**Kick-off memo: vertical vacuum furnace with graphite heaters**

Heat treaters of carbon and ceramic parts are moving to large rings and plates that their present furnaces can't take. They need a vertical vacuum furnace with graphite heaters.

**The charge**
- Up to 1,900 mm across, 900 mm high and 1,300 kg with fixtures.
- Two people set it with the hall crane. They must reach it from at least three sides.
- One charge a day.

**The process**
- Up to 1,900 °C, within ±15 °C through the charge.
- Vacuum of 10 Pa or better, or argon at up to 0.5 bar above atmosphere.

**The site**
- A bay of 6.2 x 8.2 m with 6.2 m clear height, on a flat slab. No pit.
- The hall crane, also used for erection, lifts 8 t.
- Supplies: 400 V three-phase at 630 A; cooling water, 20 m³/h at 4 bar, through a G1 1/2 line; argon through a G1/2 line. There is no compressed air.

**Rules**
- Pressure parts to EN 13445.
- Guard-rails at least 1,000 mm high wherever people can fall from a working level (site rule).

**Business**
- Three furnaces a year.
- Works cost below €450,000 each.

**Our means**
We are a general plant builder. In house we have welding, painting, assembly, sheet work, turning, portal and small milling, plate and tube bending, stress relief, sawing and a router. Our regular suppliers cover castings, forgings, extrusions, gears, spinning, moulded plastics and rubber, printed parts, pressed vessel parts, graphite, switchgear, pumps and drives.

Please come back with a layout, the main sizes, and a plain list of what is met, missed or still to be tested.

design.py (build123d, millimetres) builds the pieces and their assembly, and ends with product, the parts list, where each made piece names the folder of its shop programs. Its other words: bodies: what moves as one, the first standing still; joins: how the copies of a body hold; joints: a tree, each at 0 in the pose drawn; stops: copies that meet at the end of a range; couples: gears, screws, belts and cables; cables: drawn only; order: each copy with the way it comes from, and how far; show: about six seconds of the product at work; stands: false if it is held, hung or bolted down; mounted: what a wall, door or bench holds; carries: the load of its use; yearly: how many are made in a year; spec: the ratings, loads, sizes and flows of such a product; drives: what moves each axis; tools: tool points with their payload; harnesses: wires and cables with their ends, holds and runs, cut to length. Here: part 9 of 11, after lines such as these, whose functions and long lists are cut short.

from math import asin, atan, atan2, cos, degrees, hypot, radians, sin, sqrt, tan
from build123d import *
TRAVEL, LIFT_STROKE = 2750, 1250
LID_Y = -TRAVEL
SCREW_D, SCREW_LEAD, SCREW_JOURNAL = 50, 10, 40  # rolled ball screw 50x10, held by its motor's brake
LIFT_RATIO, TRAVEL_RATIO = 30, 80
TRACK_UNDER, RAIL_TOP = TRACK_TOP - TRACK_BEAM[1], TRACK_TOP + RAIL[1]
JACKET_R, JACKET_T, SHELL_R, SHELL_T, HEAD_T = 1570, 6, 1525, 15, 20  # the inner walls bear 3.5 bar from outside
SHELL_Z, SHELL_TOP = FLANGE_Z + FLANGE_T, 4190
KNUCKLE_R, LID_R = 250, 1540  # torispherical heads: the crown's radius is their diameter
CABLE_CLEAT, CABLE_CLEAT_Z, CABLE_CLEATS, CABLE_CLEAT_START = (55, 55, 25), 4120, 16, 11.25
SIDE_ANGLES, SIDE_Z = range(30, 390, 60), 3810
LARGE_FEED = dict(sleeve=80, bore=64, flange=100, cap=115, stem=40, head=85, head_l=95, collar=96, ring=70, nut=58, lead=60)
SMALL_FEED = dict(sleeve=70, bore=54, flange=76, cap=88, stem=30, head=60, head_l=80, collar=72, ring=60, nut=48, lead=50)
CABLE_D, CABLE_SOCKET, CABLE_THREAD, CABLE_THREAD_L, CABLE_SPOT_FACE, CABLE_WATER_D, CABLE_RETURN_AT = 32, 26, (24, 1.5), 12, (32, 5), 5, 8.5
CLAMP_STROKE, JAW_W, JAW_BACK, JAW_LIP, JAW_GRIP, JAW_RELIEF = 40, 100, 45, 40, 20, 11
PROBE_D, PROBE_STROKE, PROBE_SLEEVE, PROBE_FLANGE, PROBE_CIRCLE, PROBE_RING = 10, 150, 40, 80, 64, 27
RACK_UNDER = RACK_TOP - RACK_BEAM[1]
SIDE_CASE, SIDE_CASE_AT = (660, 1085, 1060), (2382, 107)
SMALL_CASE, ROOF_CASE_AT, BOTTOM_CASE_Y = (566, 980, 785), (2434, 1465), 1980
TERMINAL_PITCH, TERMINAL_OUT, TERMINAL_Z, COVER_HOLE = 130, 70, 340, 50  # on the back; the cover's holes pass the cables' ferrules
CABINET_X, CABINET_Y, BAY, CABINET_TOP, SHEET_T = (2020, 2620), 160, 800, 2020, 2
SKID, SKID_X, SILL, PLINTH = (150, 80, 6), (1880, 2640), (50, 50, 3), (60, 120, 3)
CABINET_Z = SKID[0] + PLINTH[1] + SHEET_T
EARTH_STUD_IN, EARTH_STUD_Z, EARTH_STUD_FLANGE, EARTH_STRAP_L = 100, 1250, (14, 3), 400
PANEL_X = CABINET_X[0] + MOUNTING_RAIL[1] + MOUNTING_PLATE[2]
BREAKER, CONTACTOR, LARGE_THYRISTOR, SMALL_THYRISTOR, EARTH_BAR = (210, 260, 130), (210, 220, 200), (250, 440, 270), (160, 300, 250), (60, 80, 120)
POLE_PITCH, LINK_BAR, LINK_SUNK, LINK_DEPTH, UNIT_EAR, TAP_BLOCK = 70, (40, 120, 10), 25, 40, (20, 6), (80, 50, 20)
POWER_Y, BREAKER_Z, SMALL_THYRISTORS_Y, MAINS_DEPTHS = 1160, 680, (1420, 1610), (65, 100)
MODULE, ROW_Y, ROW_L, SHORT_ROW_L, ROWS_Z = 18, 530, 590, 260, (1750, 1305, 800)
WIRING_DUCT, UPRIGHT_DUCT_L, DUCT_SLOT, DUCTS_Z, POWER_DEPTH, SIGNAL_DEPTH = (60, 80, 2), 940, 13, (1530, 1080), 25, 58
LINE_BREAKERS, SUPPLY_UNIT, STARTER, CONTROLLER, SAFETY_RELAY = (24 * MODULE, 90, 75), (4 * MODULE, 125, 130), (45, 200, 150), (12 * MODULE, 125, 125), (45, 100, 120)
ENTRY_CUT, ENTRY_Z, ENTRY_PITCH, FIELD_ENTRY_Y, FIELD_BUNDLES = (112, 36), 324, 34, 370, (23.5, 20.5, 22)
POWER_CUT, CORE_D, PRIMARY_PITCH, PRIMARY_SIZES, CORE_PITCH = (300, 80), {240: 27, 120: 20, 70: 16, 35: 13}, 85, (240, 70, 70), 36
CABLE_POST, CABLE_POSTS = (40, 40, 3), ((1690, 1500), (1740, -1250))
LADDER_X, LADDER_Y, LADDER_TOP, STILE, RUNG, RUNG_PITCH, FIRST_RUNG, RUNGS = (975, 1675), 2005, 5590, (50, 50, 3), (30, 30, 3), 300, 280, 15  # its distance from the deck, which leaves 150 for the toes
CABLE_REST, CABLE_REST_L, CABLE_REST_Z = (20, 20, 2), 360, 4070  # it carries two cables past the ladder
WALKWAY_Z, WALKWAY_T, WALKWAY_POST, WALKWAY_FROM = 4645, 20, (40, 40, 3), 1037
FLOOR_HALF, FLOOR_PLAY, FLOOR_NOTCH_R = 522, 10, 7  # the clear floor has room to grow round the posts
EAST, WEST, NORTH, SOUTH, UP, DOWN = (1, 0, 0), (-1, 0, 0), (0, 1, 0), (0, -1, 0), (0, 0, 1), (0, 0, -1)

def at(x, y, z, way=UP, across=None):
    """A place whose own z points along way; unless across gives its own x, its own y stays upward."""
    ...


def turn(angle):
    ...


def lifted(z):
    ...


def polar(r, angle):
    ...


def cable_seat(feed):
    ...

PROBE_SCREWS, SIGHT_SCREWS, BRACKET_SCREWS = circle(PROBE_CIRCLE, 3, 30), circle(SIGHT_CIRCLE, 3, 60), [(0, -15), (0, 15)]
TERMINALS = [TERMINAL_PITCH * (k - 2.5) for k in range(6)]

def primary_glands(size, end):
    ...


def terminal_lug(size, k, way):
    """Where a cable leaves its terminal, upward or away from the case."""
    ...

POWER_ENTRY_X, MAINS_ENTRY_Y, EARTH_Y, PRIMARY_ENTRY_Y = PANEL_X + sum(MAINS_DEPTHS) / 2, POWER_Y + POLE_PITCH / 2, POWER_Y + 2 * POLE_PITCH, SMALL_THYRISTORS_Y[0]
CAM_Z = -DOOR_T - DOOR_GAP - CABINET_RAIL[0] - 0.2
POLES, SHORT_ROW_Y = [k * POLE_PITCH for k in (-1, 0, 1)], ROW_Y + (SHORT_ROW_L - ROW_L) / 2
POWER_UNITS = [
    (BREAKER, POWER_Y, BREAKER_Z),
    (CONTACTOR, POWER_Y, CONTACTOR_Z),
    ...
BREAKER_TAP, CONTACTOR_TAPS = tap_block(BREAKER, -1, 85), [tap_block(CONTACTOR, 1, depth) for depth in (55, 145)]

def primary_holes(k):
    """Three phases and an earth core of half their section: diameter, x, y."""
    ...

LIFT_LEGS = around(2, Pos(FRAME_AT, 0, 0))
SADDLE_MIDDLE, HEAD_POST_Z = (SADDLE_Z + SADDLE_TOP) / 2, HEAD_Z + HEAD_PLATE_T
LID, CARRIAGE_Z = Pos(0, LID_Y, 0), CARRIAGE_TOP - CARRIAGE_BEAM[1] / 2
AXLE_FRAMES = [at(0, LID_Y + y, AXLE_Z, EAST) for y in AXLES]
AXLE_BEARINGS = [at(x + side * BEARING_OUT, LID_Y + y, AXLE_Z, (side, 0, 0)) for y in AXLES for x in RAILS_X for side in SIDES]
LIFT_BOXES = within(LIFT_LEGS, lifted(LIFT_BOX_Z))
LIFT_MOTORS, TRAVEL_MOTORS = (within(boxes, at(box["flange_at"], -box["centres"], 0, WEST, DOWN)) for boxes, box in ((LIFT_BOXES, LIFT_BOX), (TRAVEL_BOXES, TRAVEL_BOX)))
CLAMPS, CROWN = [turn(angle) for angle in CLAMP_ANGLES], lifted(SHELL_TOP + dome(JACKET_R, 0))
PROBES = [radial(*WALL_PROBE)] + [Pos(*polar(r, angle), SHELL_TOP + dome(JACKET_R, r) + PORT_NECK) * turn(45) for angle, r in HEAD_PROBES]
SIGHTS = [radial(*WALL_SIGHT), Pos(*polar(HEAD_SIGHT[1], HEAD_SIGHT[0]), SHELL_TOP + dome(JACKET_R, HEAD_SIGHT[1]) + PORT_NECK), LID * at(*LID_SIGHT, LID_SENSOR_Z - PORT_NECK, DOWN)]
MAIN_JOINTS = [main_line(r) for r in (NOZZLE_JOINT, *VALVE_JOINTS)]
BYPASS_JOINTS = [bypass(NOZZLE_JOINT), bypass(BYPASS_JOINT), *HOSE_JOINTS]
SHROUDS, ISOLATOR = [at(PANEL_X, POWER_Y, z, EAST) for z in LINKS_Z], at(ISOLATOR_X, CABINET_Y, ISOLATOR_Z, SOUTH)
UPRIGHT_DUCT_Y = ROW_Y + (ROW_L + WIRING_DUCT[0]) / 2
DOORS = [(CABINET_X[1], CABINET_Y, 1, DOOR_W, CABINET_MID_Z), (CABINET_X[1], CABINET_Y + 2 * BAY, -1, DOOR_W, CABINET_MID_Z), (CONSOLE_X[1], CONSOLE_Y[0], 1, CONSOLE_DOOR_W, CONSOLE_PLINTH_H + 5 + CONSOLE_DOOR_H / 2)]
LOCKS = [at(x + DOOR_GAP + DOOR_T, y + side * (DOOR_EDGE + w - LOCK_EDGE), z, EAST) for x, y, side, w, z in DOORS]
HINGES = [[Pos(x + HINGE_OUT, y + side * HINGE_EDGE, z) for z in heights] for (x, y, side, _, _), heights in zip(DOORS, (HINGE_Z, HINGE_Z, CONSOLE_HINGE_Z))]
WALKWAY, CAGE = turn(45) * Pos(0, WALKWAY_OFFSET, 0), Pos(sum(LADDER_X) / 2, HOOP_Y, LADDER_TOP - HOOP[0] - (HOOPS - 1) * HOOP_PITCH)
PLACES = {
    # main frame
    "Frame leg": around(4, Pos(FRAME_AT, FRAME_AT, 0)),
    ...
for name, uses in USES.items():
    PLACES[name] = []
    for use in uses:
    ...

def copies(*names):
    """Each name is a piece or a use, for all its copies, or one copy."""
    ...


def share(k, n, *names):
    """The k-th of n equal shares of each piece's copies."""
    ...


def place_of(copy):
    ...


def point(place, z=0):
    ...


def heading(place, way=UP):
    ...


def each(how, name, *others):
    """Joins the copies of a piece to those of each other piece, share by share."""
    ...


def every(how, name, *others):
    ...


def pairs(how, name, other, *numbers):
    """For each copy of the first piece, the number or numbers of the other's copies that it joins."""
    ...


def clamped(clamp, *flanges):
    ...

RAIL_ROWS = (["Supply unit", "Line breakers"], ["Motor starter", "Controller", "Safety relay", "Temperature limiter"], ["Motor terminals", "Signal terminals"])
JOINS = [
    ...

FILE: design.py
    *each("weld", "Right toe board", "Gate post", "Platform deck"), *pairs("weld", "Right toe board", "Platform post", 5),
    *each("weld", "Steps stile", "Platform deck"),
    *every("weld", "Steps tread", "Steps stile"),
    *each("weld", "Steps top", "Steps stile"),
    *each("weld", "Stair stringer", "Stair post", "Stair newel"),
    *each("weld", "Stair rail", "Stair post", "Stair newel"),
    *every("weld", "Stair tread", "Stair stringer"),
    # ladder and walkway
    *each("weld", "Ladder foot", "Ladder stile"),
    *every("weld", "Ladder rung", "Ladder stile"),
    *each("weld", "Ladder lug", "Ladder stile"), *pairs("weld", "Ladder screen", "Ladder stile", 1), *pairs("weld", "Cable rest", "Ladder stile", 1),
    *every("weld", "Ladder hoop", "Ladder stile"),
    *every("weld", "Cage strap", "Ladder hoop"),
    *pairs("weld", "Ladder stile", "Walkway far rail", (1, 2, 3)), *pairs("weld", "Walkway post", "Walkway far rail", (), (1, 2, 3)),
    *each("weld", "Walkway near rail", "Walkway corner"), *pairs("weld", "Walkway post", "Walkway near rail", (1, 2, 3)),
    *every("weld", "Walkway end rail", "Walkway post"),
    *each("weld", "Walkway side rail", "Walkway corner"), *pairs("weld", "Walkway side rail", "Ladder stile", 2, 2),
    *every("glue", "Walkway floor", "Ladder rung-16", "Walkway far rail-1", "Walkway near rail-1", "Walkway end rail-1", "Walkway side rail-1"),
    *pairs("weld", "Walkway pin", "Walkway post", 1), *pairs("weld", "Long walkway pin", "Walkway post", 2),
    # pressed, clamped and resting
    *pairs("press", "Saddle floor", "Column bush", (1, 2), (5, 6)),
    *pairs("press", "Saddle roof", "Column bush", (3, 4), (7, 8)),
    *each("press", "Column wiper", "Column bush"),
    *each("press", "Screw bush", "Lift head plate"),
    *every("press", "Idle axle", "Guide wheel-1", "Wide wheel-1"),
    *every("press", "Drive axle", "Guide wheel-2", "Wide wheel-2"),
    *pairs("press", "Idle axle", "Axle bearing ring", (1, 2, 3, 4)),  # a light fit, which the rings' own set screws secure
    *pairs("press", "Drive axle", "Axle bearing ring", (5, 6, 7, 8)),
    *each("rests", "Lid seal", "Lid flange"),
    *pairs("rests", "Rod seal", "Probe gland", (), 2, 3),
    *each("rests", "Cage hanger", "Hanger bush"),
    *each("rests", "Floor felt", "Floor tray"),
    *each("rests", "Sight well", "Floor felt"),
    *each("rests", "Hearth post", "Hearth stool"),
    *each("rests", "Middle post", "Middle stool"),
    *each("rests", "Hearth beam", "Hearth post", "Middle post"),
    *each("rests", "Side felt", "Cage ring"),
    *each("rests", "Roof felt", "Side felt"),
    *pairs("rests", "Sight tube", "Side felt", 1), *pairs("rests", "Sight tube", "Roof felt", (), 1),
    *clamped("Main clamp", ("Main nozzle-1", "Main pipe flange-1"), ("Main pipe flange-2", "Main valve-1"), ("Main valve-1", "Trap flange-1")),
    *[join for half in ("Bypass clamp", "Bypass clamp bow") for join in clamped(half, ("Bypass nozzle-1", "Bypass flange-1"), ("Bypass flange-2", "Bypass valve-1"), ("Bypass valve-1", "Bypass hose-1"), ("Bypass hose-1", "Down pipe flange-1"))],
    *[join for half in ("Pump clamp", "Pump clamp bow") for join in clamped(half, ("Foreline flange-1", "Vane pump-1"), ("Down pipe flange-2", "Vane pump-2"))],
    *[join for half in ("Branch clamp", "Branch clamp bow") for join in clamped(half, *zip(copies("Branch flange"), copies("Vacuum gauge", "Vent valve", "Relief valve")))],
    *[join for half in ("Exhaust clamp", "Exhaust clamp bow") for join in clamped(half, *zip(copies("Exhaust flange"), copies("Vane pump")))],
    ["Filter fan-1", "Cabinet side-1", "snap"],
    ["Link shroud-1", "Main breaker-1", "snap"],
    ["Link shroud-2", "Heater contactor-1", "snap"],
    ["Inlet filter-1", "Vent side-1", "snap"],
    ["Exhaust fan-1", "Vent side-1", "snap"],
    ["Cable entry-1", "Entry back-1", "snap"],
    ["Field entry-1", "Entry back-1", "snap"],
    ["Mains entry-1", "Cabinet floor-1", "snap"],
    ["Primary entry-1", "Entry roof-1", "snap"],
    ["Console grommet-1", "Console shell-1", "snap"],
    *[[copy, rail, "snap"] for rail, names in zip(copies("DIN rail", "Short DIN rail"), RAIL_ROWS) for copy in copies(*names)],
    *every("glue", "Control plate", "Wiring duct", "Upright duct"),
    *each("glue", "Door gasket", "Cabinet door"),
]

# ---------------------------------------------------------------- what moves
SADDLE = ["Saddle floor", "Saddle roof", "Saddle face", "Saddle back", "Saddle end", "Column bush", "Column wiper", "Grease nipple", "Lift nut", "Safety nut", "Lift nut screw"]
TABLE = ["Table beam", "Table plate", "Table shim", "Table gusset", "Table bolt", "Table arm", "Table bridge", "Table side", "Table rail", "Table tie", "Table boss", "Table foot", "Dock post", "Dock buffer"]
CARRIAGE = ["Carriage beam", "Front cap", "Tail cap", "Carriage bar", "Carriage bearer", "Dock lug", "Wheel cheek", "Carriage post", "Post cap", "Torque boss"]
CARRIAGE += ["Axle bearing housing", "Bearing bolt", "Travel gearbox", "Travel motor", "Torque arm bolt", "Cable mast", "Carriage cleat", "Switch flag", "Dock flag"]
SIGHT_PARTS = ("Sight seal", "Sight glass", "Sight gasket", "Sight cover", "Sight screw", "Pyrometer")
CARRIAGE += [name for name in PLACES if name.startswith(("Lid ", "Bottom ", "Hearth ", "Middle ", "Tray ")) and name != "Lid guide"] + ["Floor tray", "Floor felt", "Sight well", "Heater strip", "Heater link", "Strip screw"] + share(2, len(SIGHTS), "Sight port", *SIGHT_PARTS)
HANDS, AXLE_NAMES, PROBE_NAMES, DOOR_NAMES = ("right", "left"), ("front axle", "rear axle"), ("wall probe", "first roof probe", "second roof probe"), ("left", "right", "console")
JAW_NAMES = [f"jaw {k + 1}" for k in range(len(CLAMPS))]
DOOR_PARTS = [copies("Cabinet door-1", "Left door knuckle"), copies("Cabinet door-2", "Right knuckle"), copies("Console door", "Console knuckle")]
DOOR_SWINGS = (160, 94, 132)
BODIES = {
    "frame": copies("Frame leg"),
    "table": copies(*SADDLE, *TABLE),
    "carriage": copies(*CARRIAGE),
    **{f"{hand} screw": share(k, 2, "Lift screw", "Lift key", "Lift worm wheel", "Thrust bearing washer", "Screw lock nut") for k, hand in enumerate(HANDS)},
    **{f"{hand} rotor": share(k, 2, "Lift rotor") for k, hand in enumerate(HANDS)},
    **{name: copies(*axle) + share(k, 2, "Guide wheel", "Wide wheel", "Axle bearing ring") for k, (name, axle) in enumerate(zip(AXLE_NAMES, (["Idle axle"], ["Drive axle", "Wheel key", "Travel key", "Travel worm wheel"])))},
    "travel rotor": copies("Travel rotor"),
    **{name: share(k, len(CLAMPS), "Clamp jaw", "Clamp rod") for k, name in enumerate(JAW_NAMES)},
    **{name: [couple] + share(k, 3, "Probe yoke", "Probe rod") for k, (name, couple) in enumerate(zip(PROBE_NAMES, copies("Wall thermocouple", "Roof thermocouple")))},
    "main valve": copies("Main valve disc"),
    "isolator": copies("Isolator handle"),
    **{f"{name} door": DOOR_PARTS[k] + share(k, 2, "Door gasket", "Door earth stud") + share(k, 3, "Lock body", "Door lock nut") for k, name in enumerate(DOOR_NAMES)},
    **{f"{name} lock": share(k, 3, "Lock handle", "Lock cam") for k, name in enumerate(DOOR_NAMES)},
}


def joint(name, kind, on, place, way=UP, **more):
    """It moves the body of its own name, along or about a way in the place's own axes."""
    return {"name": name, "type": kind, "on": on, "moves": name, "at": point(place), "axis": heading(place, way), **more}


JOINTS = [
    joint("lift", "slide", "frame", lifted(SADDLE_MIDDLE), moves="table", range=[0, LIFT_STROKE], after={"travel": TRAVEL}),
    joint("travel", "slide", "table", LID * lifted(RAIL_TOP), NORTH, moves="carriage", range=[0, TRAVEL], lifts_off=True),  # it starts on the fixed track
    *[joint(f"{hand} screw", "hinge", "frame", box) for hand, box in zip(HANDS, LIFT_BOXES)],
    *[joint(f"{hand} rotor", "hinge", "frame", motor) for hand, motor in zip(HANDS, LIFT_MOTORS)],
    *[joint(name, "hinge", "carriage", frame) for name, frame in zip(AXLE_NAMES, AXLE_FRAMES)],
    joint("travel rotor", "hinge", "carriage", TRAVEL_MOTORS[0]),
    *[joint(name, "slide", "frame", place, range=[0, CLAMP_STROKE]) for name, place in zip(JAW_NAMES, PLACES["Clamp rod"])],
    *[joint(name, "slide", "frame", place, range=[0, PROBE_STROKE]) for name, place in zip(PROBE_NAMES, PLACES["Probe rod"])],
    joint("main valve", "hinge", "frame", PLACES["Main valve"][0], NORTH, range=[0, 90]),
    joint("isolator", "hinge", "frame", ISOLATOR, range=[0, 90], holds_by=copies("Isolator plate", "Isolator handle")),
    *[joint(f"{name} door", "hinge", "frame", HINGES[k][0], (0, 0, -DOORS[k][2]), range=[0, DOOR_SWINGS[k]], after={f"{name} lock": 90}, holds_by="hand", lifts_off=True) for k, name in enumerate(DOOR_NAMES)],
    *[joint(f"{name} lock", "hinge", f"{name} door", LOCKS[k], (0, 0, -DOORS[k][2]), range=[0, 90], holds_by=share(k, 3, "Lock body", "Lock handle")) for k, name in enumerate(DOOR_NAMES)],
]
STOPS = [
    {"joint": "lift", "at": 0, "between": ["Saddle floor-1", "Lift stop-1"]},
    {"joint": "lift", "at": LIFT_STROKE, "between": ["Lid flange-1", "Chamber flange-1"]},
    {"joint": "travel", "at": 0, "between": ["Carriage cap-1", copies("Track buffer")[0]]},
    {"joint": "travel", "at": TRAVEL, "between": copies("Dock lug", "Dock buffer")},
    *[{"joint": name, "at": end, "between": share(k, len(CLAMPS), "Clamp rod", "Clamp cylinder")} for k, name in enumerate(JAW_NAMES) for end in (0, CLAMP_STROKE)],
    *[{"joint": name, "at": end, "between": share(k, 3, "Probe rod", "Probe cylinder")} for k, name in enumerate(PROBE_NAMES) for end in (0, PROBE_STROKE)],
]
COUPLES = [
    *[{"follows": f"{hand} screw", "drive": "lift", "ratio": -360 / SCREW_LEAD, "between": share(k, 2, "Lift screw", "Lift nut"), "unit": True} for k, hand in enumerate(HANDS)],
    *[{"follows": f"{hand} rotor", "drive": f"{hand} screw", "ratio": LIFT_RATIO, "between": share(k, 2, "Lift rotor", "Lift worm wheel"), "unit": True} for k, hand in enumerate(HANDS)],
    *[{"follows": name, "drive": "travel", "between": [f"Guide wheel-{k + 1}", "Track rail-1"], "friction": True} for k, name in enumerate(AXLE_NAMES)],
    {"follows": "travel rotor", "drive": "rear axle", "ratio": TRAVEL_RATIO, "between": ["Travel rotor-1", "Travel worm wheel-1"], "unit": True},
]
# Lift: two motors of 10.2 N m, 30:1 at 50% when creeping, ball screws at 90%; the inverters limit the thrust. Travel: 3.8 N m, 80:1, held to the box's 120 N m. Cylinders at 6 bar
DRIVES = [
    {"joint": "lift", "by": ["Lift motor-1", "Lift rotor-1"], "rated": 172000, "peak": 190000, "speed": 7.8, "brake": True},
    {"joint": "travel", "by": ["Travel motor-1", "Travel rotor-1"], "rated": 1700, "peak": 2600, "speed": 128, "brake": False},
    *[{"joint": name, "by": share(k, len(CLAMPS), "Clamp cylinder", "Clamp rod"), "rated": 295, "peak": 295, "speed": 80} for k, name in enumerate(JAW_NAMES)],
    *[{"joint": name, "by": share(k, 3, "Probe cylinder", "Probe rod"), "rated": 295, "peak": 295, "speed": 75} for k, name in enumerate(PROBE_NAMES)],
    {"joint": "main valve", "by": ["Main valve-1", "Main valve disc-1"], "rated": 40, "peak": 40, "speed": 60},
]


# ---------------------------------------------------------------- order of assembly
def put(names, way=UP, travel=300):
    """One step from a way in the product's axes."""
    return [{"put": copies(*([names] if isinstance(names, str) else names)), "from": list(way), "travel": travel}]


def fit(names, way=UP, travel=150):
    """From a way in each copy's own axes: one step for each direction."""
    ways = {}
    for copy in copies(*([names] if isinstance(names, str) else names)):
        ways.setdefault(tuple(heading(place_of(copy), way)), []).append(copy)
    return [step for way, found in ways.items() for step in put(found, way, travel)]


def led(names, *path):
    return [{"put": copies(*([names] if isinstance(names, str) else names)), "path": [list(move) for move in path]}]


def singly(names, way, *path):
    """One copy a step: out of its seat along its own way (a vector), then on along a path in the product's axes."""
    return [step for copy in copies(*([names] if isinstance(names, str) else names)) for step in led(copy, heading(place_of(copy), way), *path)]


def collar_steps(name, out=60):
    return singly(f"{name} clamp", (0, out, 0)) + singly(f"{name} clamp screw", (0, 0, 30))


def hinged_steps(name, out=60):
    """The two halves close on the flanges from either side."""
    return singly([f"{name} clamp", f"{name} clamp bow"], (0, out, 0))


def group(name, *steps):
    return [{"group": name, "steps": [step for some in steps for step in some]}]


def in_turn(way, travel, *names):
    return [step for name in names for step in put(name, way, travel)]


def frame_steps():
    return (
        put("Frame leg") + fit("Floor beam", WEST, 250) + in_turn(UP, 450, copies("Deck beam")[::2], copies("Deck beam")[1::2], "Deck brace") + fit("Frame knee", (0.707107, -0.707107, 0))
        + in_turn(UP, 150, "Anchor lug", "Lower lift pad", "Chamber pad", "Deck plate") + put("Upper lift pad", DOWN, 100)
        + put(share(0, 2, "Frame cleat"), EAST) + put(share(1, 2, "Frame cleat"), NORTH)
        + put(["Floor duct", "Scanner pad"]) + in_turn(WEST, 300, ["Cable post", "Switch post", "Hose rail"], "Cable arm") + put(["Cable trough", "Earth boss"], EAST) + put("Earth bolt")
        + in_turn(NORTH, 150, "Valve pad", "Valve block", "Valve block screw") + in_turn(UP, 150, "Safety scanner", "Scanner screw")
    )


def table_steps():
    return group(
        "table", put("Table beam"), in_turn(UP, 300, "Table bridge", "Table side", "Table arm", "Table tie", "Table rail", "Dock post"), fit("Table plate"), put("Table gusset", UP, 600),
        in_turn(DOWN, 150, "Table boss", "Table foot"), fit("Dock buffer"),
    ) + led("@table", (0, 0, 150), (0, 3600, 0))


def lift_steps(k):
    own, name = lambda *names: share(k, 2, *names), f"{HANDS[k]} lift leg"
    saddle = group(
        f"{HANDS[k]} saddle", put(own("Saddle floor")), in_turn(UP, 450, own("Saddle face"), own("Saddle back"), own("Saddle end"), own("Saddle roof")), fit(own("Column bush"), UP, 600),
        put(own("Lift screw", "Lift nut", "Safety nut"), DOWN, 2600), put(own("Lift nut screw")), fit(own("Lift key")), fit(own("Column wiper")), fit(own("Grease nipple")),
    )
    head = group(f"{HANDS[k]} head", put(own("Lift head plate")), in_turn(UP, 300, own("Lift head post"), own("Lift head web"), own("Lift head cap")), put(own("Screw bush"), DOWN))
    return group(
        name, put(own("Lift sole")), put(own("Torque lug")), put(own("Lift gearbox", "Lift worm wheel", "Lift motor", "Lift rotor")), singly(own("Gearbox bolt"), (0, 0, 27), (0, 0, 100)),
        put(own("Lift stop")), put(own("Lift column")), fit(own("Column foot screw")),
        saddle, put(f"@{HANDS[k]} saddle", UP, 2500), head, put(f"@{HANDS[k]} head"), put(own("Column head screw")), put(own("Thrust bearing seat", "Thrust bearing washer")), put(own("Screw lock nut")),
    ) + in_turn(heading(LIFT_LEGS[k], EAST), 600, f"@{name}", own("Head shim"))


def feed_steps(name):
    """Each electrode is built on the bench, where its lead is lined up and its contact nut tightened; it goes in from outside."""
    seals, steps = copies(f"{name} stem seal"), []
    for k, place in enumerate(PLACES[f"{name} sleeve"]):
        stem, plug, bush, nut, lead = (f"{name} {part}-{k + 1}" for part in ("stem", "stem plug", "bush", "contact nut", "lead"))
        unit = f"{name.lower()} electrode {k + 1}"
        steps += group(unit, put(stem), put(plug, heading(place)), in_turn(heading(place, DOWN), 250, seals[2 * k + 1], bush, nut, lead)) + put(f"@{unit}", heading(place), 700)
    return fit(seals[::2]) + steps + fit(f"{name} cap")


def probe_steps(k):
    own, name = lambda *names: share(k, 3, *names), PROBE_NAMES[k]
    way = heading(PROBES[k])
    screws = [step for screw, (_, y) in zip(own("Gland screw"), PROBE_SCREWS) for step in singly(screw, (0, 0, 30), heading(PROBES[k], (0, 4 * y, 0)), heading(PROBES[k], (0, 0, 350)))]
    return group(
        name, put(own("Probe gland")), in_turn(way, 100, own("Rod seal"), own("Probe bracket"), own("Bracket screw")), put(own("Probe cylinder", "Probe rod"), [-v for v in way]), put(own("Probe yoke"), way),
    ) + in_turn(way, 100, own("Probe seal"), f"@{name}") + screws + put(BODIES[name][0], way, 1100)


def sight_steps(k):
    return [step for name in SIGHT_PARTS for step in fit(share(k, len(SIGHTS), name))]


def chamber_steps():
    cage = group("cage", put("Cage ring"), put("Cage wall"), fit("Cage hanger", EAST), put("Side felt", UP, 1800), put("Roof felt"), fit("Sight tube", UP, 250))
    side_heater = group("side heater", put("Lower side arc"), put("Heater rod"), put("Upper side arc"), fit("Rod nut"))
    return group(
        "chamber", put("Chamber flange-1"), put("Chamber flange-2", SOUTH), in_turn(UP, 1700, "Chamber shell", "Water baffle", "Chamber head", "Crown duct"), in_turn(UP, 2200, "Front jacket", "Rear jacket", "Jacket head"),
        fit("Chamber foot", EAST), put("Foot gusset"), put("Cage lug", DOWN), fit(["Cable cleat", "Jacket cleat", "Jacket water stub", "Wall gas stub", "Side sleeve", "Roof sleeve", "Probe port", "Sight port-1", "Sight port-2"]), fit(["Main nozzle", "Bypass nozzle"], DOWN),
        cage, put("@cage", DOWN, 1800), in_turn(DOWN, 300, "Hanger bush", "Hanger bolt"), feed_steps("Side"), feed_steps("Roof"),
        group("roof heater", in_turn(UP, 300, "Roof arc", "Heater sector", "Bar screw")), in_turn(DOWN, 1500, "@roof heater", "Roof lead bolt"), side_heater, in_turn(DOWN, 1500, "@side heater"), fit("Side lead bolt", UP, 100),
    ) + put("@chamber", UP, 2400) + put("Foot bolt")


def clamp_steps():
    """Each jaw is slid into its bridge. Everything comes up under the deck, then in toward the axis."""
    steps = []
    for k, clamp in enumerate(CLAMPS):
        own, name = lambda *names: share(k, len(CLAMPS), *names), f"clamp {k + 1}"
        steps += group(name, put(own("Clamp bridge")), put(own("Clamp jaw"), heading(clamp, WEST), 120))
        for what, out in ((f"@{name}", 20), (own("Clamp screw"), 30), (own("Clamp cylinder", "Clamp rod"), 50)):
            steps += led(what, heading(clamp, (out, 0, 0)), (0, 0, -700))
    return steps


def axle_steps(k):
    """From each end: the inner bearing, the wheel, the outer bearing."""
    name, bearing = AXLE_NAMES[k], lambda i, way: put(share(4 * k + i, len(AXLE_BEARINGS), "Axle bearing housing", "Axle bearing ring"), way, 400)
    wheels = fit("Wheel key") * (k == 1) + put(f"Guide wheel-{k + 1}", WEST) + put(f"Wide wheel-{k + 1}", EAST)
    return group(name, put(BODIES[name][0]), bearing(1, WEST), bearing(2, EAST), wheels, bearing(0, WEST), bearing(3, EAST)) + put(f"@{name}", DOWN)


def lid_steps():
    return group(
        "lid", put("Lid flange-1"), put("Lid flange-2", SOUTH), in_turn(DOWN, 700, "Lid dish", "Lid baffle", "Lid jacket", "Lid leg", "Lid foot"), fit(["Lid water stub", "Bottom sleeve", "Lid probe stub", "Sight port-3"]),
        in_turn(UP, 800, ["Hearth stool", "Middle stool"], ["Tray hub", "Tray skirt"], "Floor tray", "Floor felt", ["Hearth post", "Middle post", "Sight well"]), feed_steps("Bottom"),
        sight_steps(2), fit("Lid thermocouple", UP, 600), fit("Lid bleed screw"),
        group("bottom heater", in_turn(UP, 300, ["Bottom arc", "Heater link"], "Heater strip", "Strip screw")),
        in_turn(UP, 300, "@bottom heater", "Bottom lead bolt", "Hearth beam", "Hearth cap", "Hearth screw", "Lid seal"),
    )


def carriage_steps():
    return group(
        "carriage", put("Carriage beam"), in_turn(UP, 300, "Carriage bar", "Carriage bearer", "Dock flag", "Wheel cheek", "Dock lug", "Carriage post", "Post cap", "Cable mast", "Carriage cleat"), put(["Switch flag", "Torque boss"], WEST), fit(["Front cap", "Tail cap"]),
        axle_steps(0), axle_steps(1), fit("Bearing bolt"), fit("Travel key", UP, 30), put(["Travel gearbox", "Travel worm wheel", "Travel motor", "Travel rotor"], WEST), fit("Torque arm bolt"),
        put("Bottom transformer"), put("Bottom transformer bolt", DOWN), put("Lid pad"), lid_steps(), put("@lid", UP, 1000), singly("Lid bolt", (0, 0, 60)),
    ) + led("@carriage", (0, 0, 100), (0, -3000, 0))


def track_steps():
    return group("track", put("Track beam"), in_turn(UP, 300, "Track tie", "Track rail"), fit("Track end"), in_turn(DOWN, 150, "Track boss", "Track foot"), fit("Track buffer")) + put("@track", SOUTH, 600)


def pump_steps():
    foreline = group("foreline", put("Booster seat"), in_turn(DOWN, 300, "Foreline bellows", "Foreline flange"), in_turn(UP, 300, "Booster seal-1", "Booster"), put(share(0, 2, "Booster bolt"), DOWN))
    exhaust = group("exhaust", put("Exhaust pipe"), in_turn(NORTH, 100, "Exhaust branch", "Exhaust flange"))
    return group(
        "pump set", put("Stand foot"), put("Stand leg"), in_turn(UP, 1000, ["Stand long rail", "Stand short rail"], "Pump bed", "Portal post", "Portal bar", "Stand long rim", "Stand short rim", "Booster bearer"),
        put("Oil filter", EAST), put("Filter screw"), put("Vane pump", NORTH, 1200), put("Pump bolt", DOWN), put("Exhaust ring", SOUTH, 60), exhaust, led("@exhaust", (0, -30, 0), (80, 0, 0), (0, -600, 0)), hinged_steps("Exhaust"),
        put("Pump ring"), foreline, put("@foreline", UP, 400), singly("Seat bolt", (0, 0, 45)),
    ) + put("@pump set", EAST, 1500) + put("Compressor", EAST, 1100)


def pipe_steps():
    out, beside = heading(MAIN_JOINTS[0]), heading(BYPASS_JOINTS[0])
    spool = group(
        "main spool", put("Main pipe"), fit("Main pipe flange", DOWN), fit(["Gauge header", "Relief pipe"]), fit("Gauge header cap"), fit("Branch flange", DOWN),
        fit("Branch ring"), fit(["Vacuum gauge", "Vent valve", "Relief valve"]), hinged_steps("Branch"),
    )
    trap = group(
        "trap", put("Trap bottom"), put("Trap top"), fit("Trap rim"), fit("Trap inlet", DOWN), fit("Trap flange", DOWN), put("Bellows", DOWN, 150),
        group("adapter", put("Booster adapter"), in_turn(UP, 100, "Trap stay", "Stay nut", "Stay screw")), in_turn(DOWN, 400, "@adapter", "Booster seal-2"),
    )
    return (
        spool + in_turn(out, 100, "Main ring-1", "@main spool", "Main ring-2", ["Main valve", "Main valve disc"], "Main ring-3") + trap + put("@trap", out) + singly(share(1, 2, "Booster bolt"), (0, 0, 60))
        + in_turn(out, 300, "Dust basket", "Trap seal", "Trap end", "Trap screw")
        + group("bypass spool", put("Bypass pipe"), fit("Bypass flange", DOWN)) + in_turn(beside, 100, "Bypass ring-1", "@bypass spool", "Bypass ring-2", "Bypass valve")
        + group("down pipe", put("Down pipe"), fit("Down pipe flange-1", DOWN), fit("Down pipe flange-2", DOWN)) + put("@down pipe", UP, 100)
        + put("Bypass ring-3", DOWN, 60) + fit("Bypass ring-4", DOWN, 60) + put("Bypass hose", DOWN, 100) + collar_steps("Main", 110) + hinged_steps("Bypass", 80) + hinged_steps("Pump")
    )


def lock_steps(k):
    return put(share(k, 3, "Lock body", "Lock handle"), EAST) + put(share(k, 3, "Door lock nut"), WEST, 100)


def door_steps(k, grille):
    """Its gasket goes on after the welding. It is hung open and swung shut."""
    name, (leaf, *knuckles) = f"{DOOR_NAMES[k]} door", DOOR_PARTS[k]
    swing = {"turn": {"at": point(HINGES[k][0]), "axis": [0, 0, -DOORS[k][2]], "angle": 90}}
    x, y, z = (round(v) for v in PLACES[grille][0].position - (LOCKS[k] * lifted(CAM_Z)).position)
    return (
        group(name, put(leaf), put(knuckles, EAST, 100), put(share(k, 2, "Door earth stud"), WEST, 100), lock_steps(k), put(share(k, 2, "Door gasket"), WEST, 100))
        + [led(f"@{name}", (0, 0, 20), (200, 0, 0))[0] | swing] + led(share(k, 3, "Lock cam"), (-60, 0, 0), (0, 0.9 * y, z), (x + 60, 0, 0), (0, 0.4 * y, 0))
    )


def switchgear_steps():
    """Link bars, contactor and the large controller are each let down into the terminals below them."""
    stack = (share(0, 2, "Link bar"), "Heater contactor", share(1, 2, "Link bar"), "Large thyristor")
    return (
        put(["Main breaker", "Small thyristor", "Earth bar", "Inverter", "DIN rail", "Short DIN rail", "Wiring duct"], EAST, 900) + [step for names in stack for step in led(names, (0, 0, 2 * LINK_SUNK), (900, 0, 0))]
        + in_turn(EAST, 900, ["Switchgear screw", "Inverter screw", "DIN rail screw", "Upright duct"], "Link shroud", *RAIL_ROWS)
        + put(["Isolator plate", "Isolator handle"], SOUTH, 100) + singly("Isolator drive", (0, 0, 40), (500, 0, 0)) + singly("Isolator screw", (0, 0, 60), (500, 0, 0))
    )


def cabinet_steps():
    return group(
        "cabinet", put("Cabinet skid"), put("Cabinet sill", EAST, 900), put(share(0, 2, "Plinth front")), in_turn(UP, 300, share(1, 2, "Plinth front"), "Plinth side", "Cabinet floor", ["Cabinet side", "Vent side", "Cabinet mullion"]),
        put(share(0, 2, "Cabinet rail"), UP, 1900), put(share(1, 2, "Cabinet rail")), in_turn(WEST, 100, "Entry back", "Cabinet back"), in_turn(EAST, 900, "Mounting rail", ["Control plate", "Power plate"]),
        in_turn(UP, 100, "Cabinet roof", "Entry roof"), put("Cabinet hinge", EAST, 100), singly("Side earth stud", (0, 0, 60), (300, 0, 0)), led("Interlock bar", (-20, 0, 0), (0, -BAY / 2, 0), (200, 0, 0)),
        switchgear_steps(), put("Door switch", EAST, 100), door_steps(0, "Filter fan"), door_steps(1, "Inlet filter"),
        fit(["Filter fan", "Inlet filter", "Exhaust fan", "Cable entry", "Field entry", "Mains entry", "Primary entry"]),
    ) + put("@cabinet", EAST, 1000)


def console_steps():
    return group(
        "console", put("Console plinth"), in_turn(UP, 300, "Console shell", "Console jamb", "Console top", ["Monitor", "Keyboard", "Stop button"]), put(["Desk screw", "Stop button nut"], DOWN), fit("Console grommet"),
        group("console door", put("Console door"), lock_steps(2), put(share(2, 3, "Lock cam"), WEST, 100)), led("@console door", (0, -25, 0), (200, 0, 0)),
        *[put(pair, EAST, 100) for pair in zip(copies("Console hinge"), DOOR_PARTS[2][1:])],
    ) + put("@console", EAST, 1000)


def rack_steps():
    return group(
        "rack", put("Rack foot"), in_turn(UP, 300, "Rack leg", "Rack outer beam", ["Rack end bar", "Rack front bar", "Rack rear bar"], "Rack inner beam"), fit("Rack cap"),
    ) + put("@rack", EAST, 1200) + in_turn(UP, 300, "Rack bolt", "Side transformer", "Roof transformer") + put("Transformer bolt", DOWN)


def water_steps():
    return group(
        "water stand", put("Water floor rail"), put("Water post"), put("Water tie rail", SOUTH), put("Water side rail"), put("Water leg", NORTH),
        group("supply header", put("Supply header"), put("Header end")), put("@supply header", NORTH), put("Return header"),
        in_turn(UP, 300, "Water reducer", ["Water valve", "Flow switch"], ["Water relief valve", "Air vent", "Water gauge"]), led("Sediment trap", (0, 0, -20), (0, -300, 0)),
    ) + put("@water stand", NORTH, 600)


def platform_steps():
    return group(
        "platform", put(["Platform post", "Corner post", "Platform leg"]), in_turn(DOWN, 300, "Side sill", "Front sill"), in_turn(UP, 1200, "Platform side beam", "Platform front beam"),
        in_turn(UP, 1200, "Platform rear beam", "Platform inner beam", "Platform joist", "Gate post", "Platform deck", ["Side toe board", "Front toe board", "Right toe board"], ["Side mid rail", "Front mid rail", "Right mid rail"]),
        in_turn(UP, 300, ["Left handrail", "Right handrail"], "Front handrail", "Steps stile"), put("Steps tread", SOUTH), put("Steps top"),
    ) + put("@platform", SOUTH, 3000) + group(
        "stairs", put("Stair newel"), put(["Stair stringer", "Stair rail"], WEST), put("Stair post", WEST), put("Stair tread", WEST),
    ) + in_turn(EAST, 600, "Stair sleeve", "@stairs") + fit(["Stair bolt", "Stair nut"])


def ladder_steps():
    """The floor is lowered in last, tilted, between the rails."""
    (floor,) = led("Walkway floor", (0, 0, 20), heading(WALKWAY, (0, 250, 0)), heading(WALKWAY, (36, 0, 0)), (0, 0, 1100))
    tilt = {"at": point(WALKWAY * Pos(0, -FLOOR_HALF, WALKWAY_Z)), "axis": heading(WALKWAY, EAST), "angle": 44}
    return put(["Walkway pin", "Long walkway pin"]) + group(
        "ladder", put("Ladder foot"), put("Ladder stile"), put(["Ladder rung", "Ladder lug", "Cable rest"], SOUTH), put("Ladder screen", WEST), put("Ladder hoop", NORTH), put("Cage strap", UP, 3000), put(["Walkway far rail-1", "Walkway side rail-1"], SOUTH),
        put("Walkway corner", SOUTH), put("Walkway near rail-1", WEST), put("Walkway side rail-2"), put(copies("Walkway far rail")[1:], SOUTH), put(copies("Walkway near rail")[1:], WEST),
        in_turn((-0.707107, -0.707107, 0), 300, "Walkway post", "Walkway end rail"),
    ) + led("@ladder", (0, 0, 100), (0, 1500, 0)) + put("Ladder bolt", UP, 30) + [floor | {"turn": tilt}]


ORDER = (
    frame_steps() + table_steps() + lift_steps(0) + lift_steps(1) + put("Table shim", UP, 500) + [step for k in range(2) for step in fit(share(k, 2, "Sole bolt", "Head bolt", "Table bolt"), UP, 100)] + track_steps()
    + put("Switch bracket") + [step for k, side in enumerate((-1, 1)) for step in led(copies("Limit switch")[2 * k : 2 * k + 2], (0, 130, 0), (1200 * side, 0, 0), (0, 4000, 0))]
    + led(copies("Limit switch")[4:], (0, 0, -75), (-100, 0, 0), (0, 0, 400), (0, 4000, 0))
    + chamber_steps() + put("Lid guide", DOWN) + singly("Guide bolt", (0, 0, 80), (0, 0, -700)) + clamp_steps() + probe_steps(0) + probe_steps(1) + probe_steps(2)
    + sight_steps(0) + sight_steps(1) + fit(["Bleed cap-1", "Gas plug", "Argon valve"]) + singly("Bleed cap-2", (0, 0, 40), (0, 0, -700))
    + carriage_steps() + pump_steps() + pipe_steps() + cabinet_steps() + water_steps() + rack_steps() + ladder_steps() + platform_steps() + console_steps()
    + fit("Stop box") + fit("Stop box screw")
)


# ---------------------------------------------------------------- supplies and cables
# Mains: 400 V, three-phase, 550 A, from the plant to the cabinet's breaker; 24 V, 20 A, from the cabinet's supply
# Side heater, 180 kW: thyristor controller 1, side transformer, six water-cooled cables at 36 V and 1470 A
# Roof and bottom heaters, 90 kW each: controllers 2 and 3, their transformers, six water-cooled cables each at 21 V and 1260 A
# Booster, 15 A, and vane pumps, 11 A each: a line breaker and a motor starter each; compressor, 3.3 A: a line breaker and its own pressure switch
# 24 V: controller, safety relay, temperature limiter, two fans, console and valve block. The limit and flow switches end in the cabinet
# The valve block is a bus node: it works the air, vent and argon valves, and reads thermocouples, pyrometers, gauges and reed switches
# Each heater has a pyrometer and a duplex thermocouple. The limiter reads each couple's second element and each pyrometer's current loop;
# the lid's couple stays in the hot zone at all temperatures and needs no window. The lid's two cables run in the carriage's loop
# Each lift leg has its own encoder and two switches; if the legs differ by 2, both stop
# Any of the four stop buttons, an open cabinet door, the limiter, or the controller's trip (no water) drops the safety relay,
# which opens the heaters' contactor and takes the torque off the three inverters. Lift and travel run only while their key is held
# and the fields of all three scanners are free; the lift needs both dock switches
PLUG_L = {"M23": 64, "M12": 40, "RJ45": 22, "USB-A": 24, "ferrule": 5, "screw": 2}
THREE_PHASE = {"L1": "brown", "L2": "black", "L3": "grey"}
MOTOR_CORES = THREE_PHASE | {"PE": "green-yellow"}
TWO_CORES, BUS_CORES, ENCODER_CORES = {"+": "brown", "-": "blue"}, {"A": "green", "B": "red"}, {"A": "white", "B": "blue"}
THREE_CORES = TWO_CORES | {"out": "black"}
FOUR_CORES = THREE_CORES | {"return": "white"}
COUPLE_CORES = {"1+": "white", "1-": "red", "2+": "yellow", "2-": "orange"}  # two pairs of type C extension wire
LOOP_CORES = {"3+": "brown", "3-": "blue", "4+": "grey", "4-": "black"}  # the current loops of two pyrometers
DRESSED, TIED, CORNER_CUT, PRIMARY_TIE_H = {"dressed": True}, {"cover": "ties"}, 60, 170


def plug(key, copy, by, place, pitch=0):
    """An end at a place in the copy's own axes; its wires stand a pitch apart along the place's own x."""
    place = place_of(copy) * place if copy else place
    return {"key": key, **({"on": copy} if copy else {}), "by": by, "at": point(place), "out": heading(place), **({"row": heading(place, EAST), "pitch": pitch} if pitch else {})}


def laid_in(duct):
    return DRESSED | {"in": duct}


def hold(how, copy, place):
    return {how: copy, **breakout(place)}


def tie_mount(copy, place):
    """A self-adhesive one."""
    return {"by": "glue", **hold("on", copy, place)}


def breakout(place):
    return {"at": point(place), "along": heading(place)}


def free_length(start, points, stop):
    """Along the points, leaving and arriving straight, with its corners rounded."""
    def straight(node, toward):
        here, way = Vector(node["at"]), Vector(node.get("out") or node["along"])
        way *= 1 if "out" in node or way.dot(Vector(toward) - here) > 0 else -1
        here += way * PLUG_L.get(node.get("by", "tie").split()[0], 0)
        return [tuple(here), tuple(here + way * min(40, (Vector(toward) - here).length / 3))]

    span = [*straight(start, [*points, stop["at"]][0]), *points, *straight(stop, [start["at"], *points][-1])[::-1]]
    legs = [Vector(b) - Vector(a) for a, b in zip(span, span[1:]) if a != b]
    cut_off = [min(a.length / 2, b.length / 2, CORNER_CUT) * (2 - (a.normalized() + b.normalized()).length) * 2 / 3 for a, b in zip(legs, legs[1:])]
    return round(sum(leg.length for leg in legs) - sum(cut_off))


def harness(name, way, wires=(), cables=(), style=(), **more):
    """The way leads from end to end by points and holds. A list in it branches off at the hold before it; a style or a length holds up to the next hold."""
    ends, holds, runs = {}, {}, []

    def enter(node):
        key = node.get("key", f"hold{len(holds) + 1}")
        (ends if "key" in node else holds)[key] = {k: v for k, v in node.items() if k != "key"}
        return key, node

    def lay(last, items):
        points, own = [], dict(style)
        for item in items:
            if isinstance(item, list):
                lay(last, item)
            elif isinstance(item, tuple):
                points.append([round(v, 1) for v in item])
            elif "at" not in item:
                own |= item
            else:
                node, length = enter(item), own.pop("length", 0) or (0 if own.get("dressed") else free_length(last[1], points, item))
                runs.append({"via": [last[0], length, *points, node[0]], **{k: v for k, v in own.items() if v}})
                last, points, own = node, [], dict(style)

    lay(enter(way[0]), way[1:])
    return {"name": name, "ends": ends, "holds": holds, "runs": runs, "wires": list(wires), "cables": list(cables), **more}


def phases(a, b, size, amps):
    return [[f"{b} {net}", f"{a}.{k + 1}", f"{b}.{k + 1}", f"{size} {colour}", amps] for k, (net, colour) in enumerate(THREE_PHASE.items())]


def single_core(net, mm2, amps, a="a", b="b", pin=1):
    return {"kind": f"1x{mm2} flex cable", "d": CORE_D[mm2], "from": a, "to": b, "cores": [[net, "1", str(pin), MOTOR_CORES[net], amps * (net != "PE")]]}


def fan_out(source, *loads, first=1):
    """To each load (end, cores, kind, amps, its first pin) a cable from the source's next free pins."""
    cables = []
    for key, cores, kind, amps, *pin in loads:
        listed = [[net if net == "PE" else f"{'bus' if cores == BUS_CORES else key} {net}", str(first + k), str((pin or [1])[0] + k), colour, amps * (net != "PE")] for k, (net, colour) in enumerate(cores.items())]
        cables.append({"kind": f"{len(cores)}x{kind} cable", "from": source, "to": key, "cores": listed})
        first += len(cores)
    return cables


def sensor(key, cores=THREE_CORES, amps=0.1):
    return key, cores, "0.25 screened robot", amps


def hose(kind, a="a", b="b"):
    return [{**kind, "from": a, "to": b}]

CLEAT_RING_R = JACKET_R + CABLE_D / 2 + 1
TOP_RING_R, TOP_RING_Z = (centre + out for centre, out in zip((JACKET_R - KNUCKLE_R, SHELL_TOP), polar(KNUCKLE_R + CABLE_D / 2 + 1, 45)))
OVER_CLEATS, UNDER_CLEATS = (CABLE_CLEAT_Z + side * (CABLE_CLEAT[1] / 2 + CABLE_D / 2 + 1) for side in (1, -1))
FAR_STEMS_Z, MIDDLE_STEMS_Z, NEAR_STEMS_Z = 3360, 3450, 3590
ON_REST_Z = CABLE_REST_Z + (CABLE_REST[1] + CABLE_D + 1) / 2
UNDER_LID_Z = 690
PHASES = {"red": "L1", "blue": "L2", "green": "L3"}


def round_wall(r, z, start, end):
    count = max(1, round(abs(end - start) / 6))
    return [(*polar(r, start + (end - start) * k / count), z) for k in range(count + 1)]


def held_round(r, z, angles, how):
    """Round the chamber, with a hold at each angle."""
    way = []
    for k, angle in enumerate(angles):
        way += [how(k, turn(angle) * at(r, 0, z, NORTH))] + [xyz for to in angles[k + 1 : k + 2] for xyz in round_wall(r, z, angle, to)[1:-1]]
    return way


def cleat_angles(numbers):
    return [CABLE_CLEAT_START + 360 * k / CABLE_CLEATS for k in numbers]


def along_cleats(z, *numbers):
    return held_round(CLEAT_RING_R, z, cleat_angles(numbers), lambda k, place: hold("tie", f"Cable cleat-{numbers[k] % CABLE_CLEATS + 1}", place))


def along_jacket(jacket, z, *angles):
    """Strapped to bases that are bonded to the cold jacket."""
    return held_round(CLEAT_RING_R, z, angles, lambda k, place: tie_mount(f"{jacket} jacket-1", place))


def heater_cable(stem, colour, terminal, *way):
    """From the seat on a stem's head, by points and holds, to a terminal of its heater's transformer."""
    heater = stem.split()[0]
    feed, case, amps = (LARGE_FEED, SIDE_CASE, 1470) if heater == "Side" else (SMALL_FEED, SMALL_CASE, 1260)
    seat = plug("stem", *copies(stem), "fitting", cable_seat(feed) * lifted(1.5 - CABLE_THREAD_L))
    lug = plug("lug", f"{heater} transformer-1", "fitting", terminal_lug(case, terminal, WEST if heater == "Bottom" else UP))
    cable = {"kind": f"{colour} water-cooled furnace cable for 2000 A, ready-made, phase {PHASES[colour]}", "d": CABLE_D, "from": "stem", "to": "lug", "amps": amps}
    return [seat, *way, tuple(Vector(lug["at"]) + Vector(lug["out"]) * 200), lug], [cable]


def side_cable(number, colour, z, terminal, *way):
    """Down from its stem, and round the wall toward the transformer."""
    angle = (SIDE_ANGLES[number - 1] + 180) % 360 - 180
    toward, r = 1 if angle < 0 else -1, JACKET_R + cable_seat(LARGE_FEED).position.Z
    return heater_cable(f"Side stem-{number}", colour, terminal, (*polar(r, angle + toward), z + 90), (*polar(r - 10, angle + 5 * toward), z + 10), *way)


def roof_cable(number, colour, terminal, z, *way):
    """It ends along x at the height z, and drops to its terminal."""
    x, y = ROOF_CASE_AT[0] - SMALL_CASE[0] / 2 - TERMINAL_OUT, ROOF_CASE_AT[1] + TERMINALS[terminal]
    return heater_cable(f"Roof stem-{number}", colour, terminal, *way, (x - 380, y, z - 30), (x - 130, y, z - 150), (x - 20, y, z - 300))


def lid_cable(number, colour, terminal, *points):
    return heater_cable(f"Bottom stem-{number}", colour, terminal, *[(x, LID_Y + y, z) for x, y, z in points])


def on_rest(y):
    return tie_mount("Cable rest-1", at(LADDER_X[0], y, ON_REST_Z, EAST))


# Round each heater the three phases follow in turn, twice
HEATER_CABLES = [
    side_cable(6, "green", NEAR_STEMS_Z, 0, (*polar(1720, -16), NEAR_STEMS_Z), (1900, -290, 3480)),
    side_cable(5, "blue", MIDDLE_STEMS_Z, 1, *along_jacket("Front", MIDDLE_STEMS_Z, -74, -56, -38, -20), (1620, -270, 3470), (1880, -130, 3440)),
    side_cable(4, "red", FAR_STEMS_Z, 2, (*polar(1640, -135), FAR_STEMS_Z), *along_jacket("Front", FAR_STEMS_Z, -122, -104, -86, -68, -50, -32, -14), (1650, -120, 3400), (1880, 10, 3410)),
    side_cable(
        3, "green", FAR_STEMS_Z, 3, *along_jacket("Rear", FAR_STEMS_Z, 130, 111, 90, 70, 52), (*polar(CLEAT_RING_R, 43), FAR_STEMS_Z),
        *along_jacket("Front", FAR_STEMS_Z, 34, 20), (1640, 300, 3400), (1880, 200, 3410),
    ),
    side_cable(2, "blue", MIDDLE_STEMS_Z, 4, (*polar(1690, 78), MIDDLE_STEMS_Z), *along_jacket("Rear", MIDDLE_STEMS_Z, 62, 48), (*polar(CLEAT_RING_R, 39), MIDDLE_STEMS_Z), *along_jacket("Front", MIDDLE_STEMS_Z, 28), (1590, 490, 3470), (1870, 340, 3440)),
    side_cable(1, "red", NEAR_STEMS_Z, 5, (*polar(1760, 19), NEAR_STEMS_Z), (1900, 470, 3480)),
    roof_cable(1, "green", 0, 3680, (1660, 330, 3760), (1670, 600, 3660)),
    roof_cable(5, "blue", 1, OVER_CLEATS, (*polar(1660, -109), OVER_CLEATS - 70), (*polar(1610, -105), OVER_CLEATS), *along_cleats(OVER_CLEATS, -5, -4, -3, -2, -1, 0), (1490, 650, OVER_CLEATS), (1500, 1020, OVER_CLEATS)),
    roof_cable(2, "blue", 2, 3660, (600, 1570, 3770), (720, 1550, 3680), (1150, 1440, 3630)),
    roof_cable(6, "red", 3, UNDER_CLEATS, (*polar(1665, -48.5), UNDER_CLEATS + 25), (*polar(1630, -43), UNDER_CLEATS + 40), *along_cleats(UNDER_CLEATS, -2, -1, 0, 1), (1270, 1130, UNDER_CLEATS), (1380, 1400, UNDER_CLEATS)),
    roof_cable(3, "red", 4, ON_REST_Z, (*polar(1670, 128.5), UNDER_CLEATS + 30), (*polar(1650, 122), UNDER_CLEATS + 50), (*polar(1610, 110), UNDER_CLEATS), *along_cleats(UNDER_CLEATS, 4), (100, 1630, UNDER_CLEATS), on_rest(1660)),
    roof_cable(
        4, "green", 5, ON_REST_Z + 40, (*polar(1670, 189), TOP_RING_Z - 150), (*polar(1640, 184), TOP_RING_Z - 25), (*polar(1560, 174), TOP_RING_Z + 10),
        *held_round(TOP_RING_R, TOP_RING_Z, (162, 144, 126, 108), lambda k, place: tie_mount("Jacket head-1", place)), (100, 1630, 4310), on_rest(1820),
    ),
    lid_cable(1, "red", 0, (940, 350, 800), (680, 1000, 760)),
    lid_cable(2, "blue", 1, (420, 1080, 830)),
    lid_cable(6, "green", 2, (400, -550, UNDER_LID_Z), (200, 400, UNDER_LID_Z), (80, 1100, 740)),
    lid_cable(5, "blue", 3, (-400, -550, UNDER_LID_Z), (-200, 400, UNDER_LID_Z), (-80, 1100, 740)),
    lid_cable(3, "green", 4, (-420, 1080, 830)),
    lid_cable(4, "red", 5, (-940, 350, 800), (-680, 1000, 760)),
]


def spot(frame, x, y, z):
    return tuple((frame * Pos(x, y, z)).position)


def panel(y, z, depth):
    return PANEL_X + depth, y, z


def entry_hold(entry, k):
    """The k-th of an entry plate's three holes, counted toward +y."""
    return hold("by", f"{entry} entry-1", Pos(0, (k - 1) * ENTRY_PITCH, 0) * PLACES[f"{entry} entry"][0])


def beside_post(post, side, d, z):
    return tuple(Vector(*CABLE_POSTS[post], z) + Vector(side) * (CABLE_POST[0] + d + 1) / 2)


def riser_tie(number, d):
    return hold("tie", copies("Riser cleat")[number - 1], PLACES["Riser cleat"][number - 1] * at(0, (CABLE_CLEAT[1] - d) / 2, CABLE_CLEAT[2] + (d + 1) / 2, EAST))


def post_ties(post, side, d, *heights):
    return [item for z in heights for item in ({"cover": "ties" * (d > 12)}, hold("tie", f"Cable post-{post + 1}", Pos(*beside_post(post, side, d, z))))][1:]


# Mains: two cores of 240 mm2 a phase and an earth core rise from the plant's floor duct; a second earth core bonds the frame
def unit_terminals(key, copy, size, side, depth, pitch):
    return plug(key, copy, "screw", at(0, side * size[1] / 2, depth, (0, side, 0), EAST), pitch)


def mains_core(name, copy, size, y, depth, net, mm2, *way):
    terminal = plug("a", copy, "screw", at(y - place_of(copy).position.Y, -size[1] / 2, depth, SOUTH))
    way = way or [plug("b", None, "open", at(*panel(y, SKID[0], depth)))]
    return harness(name, [terminal, hold("by", "Mains entry-1", at(*panel(y, CABINET_Z, depth))), *way], cables=[single_core(net, mm2, 275)])


MAINS_CABLES = [
    *[mains_core(f"Mains core {net}.{k + 1}", "Main breaker-1", BREAKER, POWER_Y + y, depth, net, 240) for k, depth in enumerate(MAINS_DEPTHS) for y, net in zip(POLES, THREE_PHASE)],
    mains_core("Mains earth", "Earth bar-1", EARTH_BAR, EARTH_Y, MAINS_DEPTHS[1], "PE", 240),
    mains_core("Frame earth", "Earth bar-1", EARTH_BAR, EARTH_Y, MAINS_DEPTHS[0], "PE", 120, (2080, EARTH_Y, 70), (1980, EARTH_Y, 55), plug("b", *copies("Earth bolt"), "ring M12", at(0, 0, 0, EAST))),
]


def door_strap(k):
    studs = share(k, 2, "Side earth stud", "Door earth stud")
    a, b = [plug(key, copy, "ring M6", at(0, 0, EARTH_STUD_FLANGE[1], SOUTH)) | {"row": heading(place_of(copy))} for key, copy in zip("ab", studs)]
    sag = (Vector(a["at"]) + Vector(b["at"])) / 2 - Vector(0, 0, 0.45 * EARTH_STRAP_L)
    return harness(f"{DOOR_NAMES[k].title()} door earth", [a, {"length": EARTH_STRAP_L}, tuple(sag), b], [["PE", "a.1", "b.1", "6 mm2 flex green-yellow"]])


# Heaters: link bars join breaker, contactor and the side heater's controller; the two small controllers are fed from the contactor's taps
def thyristor_feed(k):
    tap, depth = plug("a", "Heater contactor-1", "screw", CONTACTOR_TAPS[k], 24), CONTACTOR_TAPS[k].position.Z
    return harness(f"Thyristor feed {k + 1}", [tap, panel(SMALL_THYRISTORS_Y[k], tap["at"][2], depth), unit_terminals("feed", f"Small thyristor-{k + 1}", SMALL_THYRISTOR, -1, depth, 30)], phases("a", "feed", "70 mm2 flex", 130), style=DRESSED)


def to_roof(k):
    """Each core rises from its controller through its own hole in the cabinet's roof; above it the four are tied together."""
    size, entry, ways = POWER_UNITS[k + 2][0], PLACES["Primary entry"][0], []
    for n, (_, x, y) in enumerate(primary_holes(k)):
        terminal = plug(f"load{n + 1}", copies("Large thyristor", "Small thyristor")[k], "screw", at((n - 1.5) * CORE_PITCH, size[1] / 2, POWER_ENTRY_X - PANEL_X - y, NORTH))
        ways.append([terminal, hold("by", "Primary entry-1", entry * Pos(x, y, 0))])
    return [*ways[0], breakout(entry * Pos((k - 1) * PRIMARY_PITCH, 0, PRIMARY_TIE_H)), *[way[::-1] for way in ways[1:]]]


def primary_cores(mm2, amps):
    return [single_core(net, mm2 // 2 if net == "PE" else mm2, amps, f"load{k + 1}", "primary", k + 1) for k, net in enumerate(MOTOR_CORES)]


def primary(k, heater, size, end, amps):
    glands = plug("primary", f"{heater} transformer-1", "screw", primary_glands(size, end), 40)
    way = [*to_roof(k), TIED, (*glands["at"][:2], RACK_UNDER - 60), glands]
    return harness(f"{heater} primary", way, cables=primary_cores(PRIMARY_SIZES[k], amps))


def bus_link(k):
    a, b = [plug(key, copy, "RJ45", Pos(x, size[1] / 2 - 30, size[2])) for key, x, copy, (size, _, _) in zip("ab", (30, -30), copies("Large thyristor", "Small thyristor")[k:], POWER_UNITS[k + 2 :])]
    return harness(f"Bus link {k + 1}", [a, *[panel(*end["at"][1:], LARGE_THYRISTOR[2] + 100) for end in (a, b)], b], cables=hose({"kind": "Cat6", "d": 6}))


FEED_Y, FEED_Z, FEED_DEPTH = UPRIGHT_DUCT_Y + MODULE, ROWS_Z[0] + 150, WIRING_DUCT[1] / 2
FEED_TAP, FEED_END = plug("a", "Main breaker-1", "screw", BREAKER_TAP, MODULE), plug("feed", "Line breakers-1", "ferrule", at(10.5 * MODULE, LINE_BREAKERS[1] / 2, POWER_DEPTH, NORTH, EAST), MODULE)
POWER_CABLES = [
    thyristor_feed(0), thyristor_feed(1), bus_link(0), bus_link(1),
    primary(0, "Side", SIDE_CASE, 1, 260),
    primary(1, "Roof", SMALL_CASE, -1, 130),
    harness("Control feed", [FEED_TAP, panel(FEED_Y, FEED_TAP["at"][2], FEED_DEPTH), panel(FEED_Y, FEED_Z, FEED_DEPTH), (*FEED_END["at"][:2], FEED_Z), FEED_END], phases("a", "feed", "25 mm2", 50), style=laid_in("Upright duct-1")),
]


# Control plate: a 400 V and a 24 V loom lie in the ducts, one behind the other
BUS_STOPS = ["bus", "field", "sto1", "sto2", "sto3", "thyristor"]
HEATERS = ("side", "roof", "bottom")


def duct_way(depth, units, *extra):
    """Along the upper duct, down the upright one and back along the lower. Each unit (end, copy, size, side, module, pitch) drops into the duct next to it."""
    legs = []
    for k, z in enumerate(DUCTS_Z):
        drops, leg, duct = {}, [], laid_in(f"Wiring duct-{k + 1}")
        for key, copy, size, side, n, pitch in units:
            place = place_of(copy).position
            if 0 < side * (z - place.Z) < DUCTS_Z[0] - DUCTS_Z[1]:
                drops.setdefault(ROW_Y + n * MODULE, []).append(plug(key, copy, "ferrule", at(ROW_Y + n * MODULE - place.Y, side * size[1] / 2, depth, (0, side, 0), EAST), pitch))
        first, *others = sorted(drops)
        for y in others:
            leg.append([duct, breakout(at(*panel(y + 45, z, depth), NORTH)), *[[TIED if end["key"] in BUS_STOPS else DRESSED, panel(y, z, depth), end] for end in drops[y]]])
        legs.append((drops[first][0], panel(first, z, depth), leg, panel(UPRIGHT_DUCT_Y, z, depth)))
    (start, foot, upper, top), (stop, last_foot, lower, bottom) = legs
    return [start, foot, DRESSED, *sum(upper, [])[1:], top, *extra, bottom, laid_in("Upright duct-1"), *sum(lower[::-1], [])[1:], DRESSED, last_foot, stop]


# The line breakers' loads: end, wire, amps. The first four go on to the motor terminals
CIRCUITS = [("booster", 6, 15), ("pump1", 4, 11), ("pump2", 4, 11), ("compressor", 1.5, 3.3), ("supply", 1.5, 1), ("inverter1", 1.5, 3.5), ("inverter2", 1.5, 3.5), ("inverter3", 1.5, 1.6)]
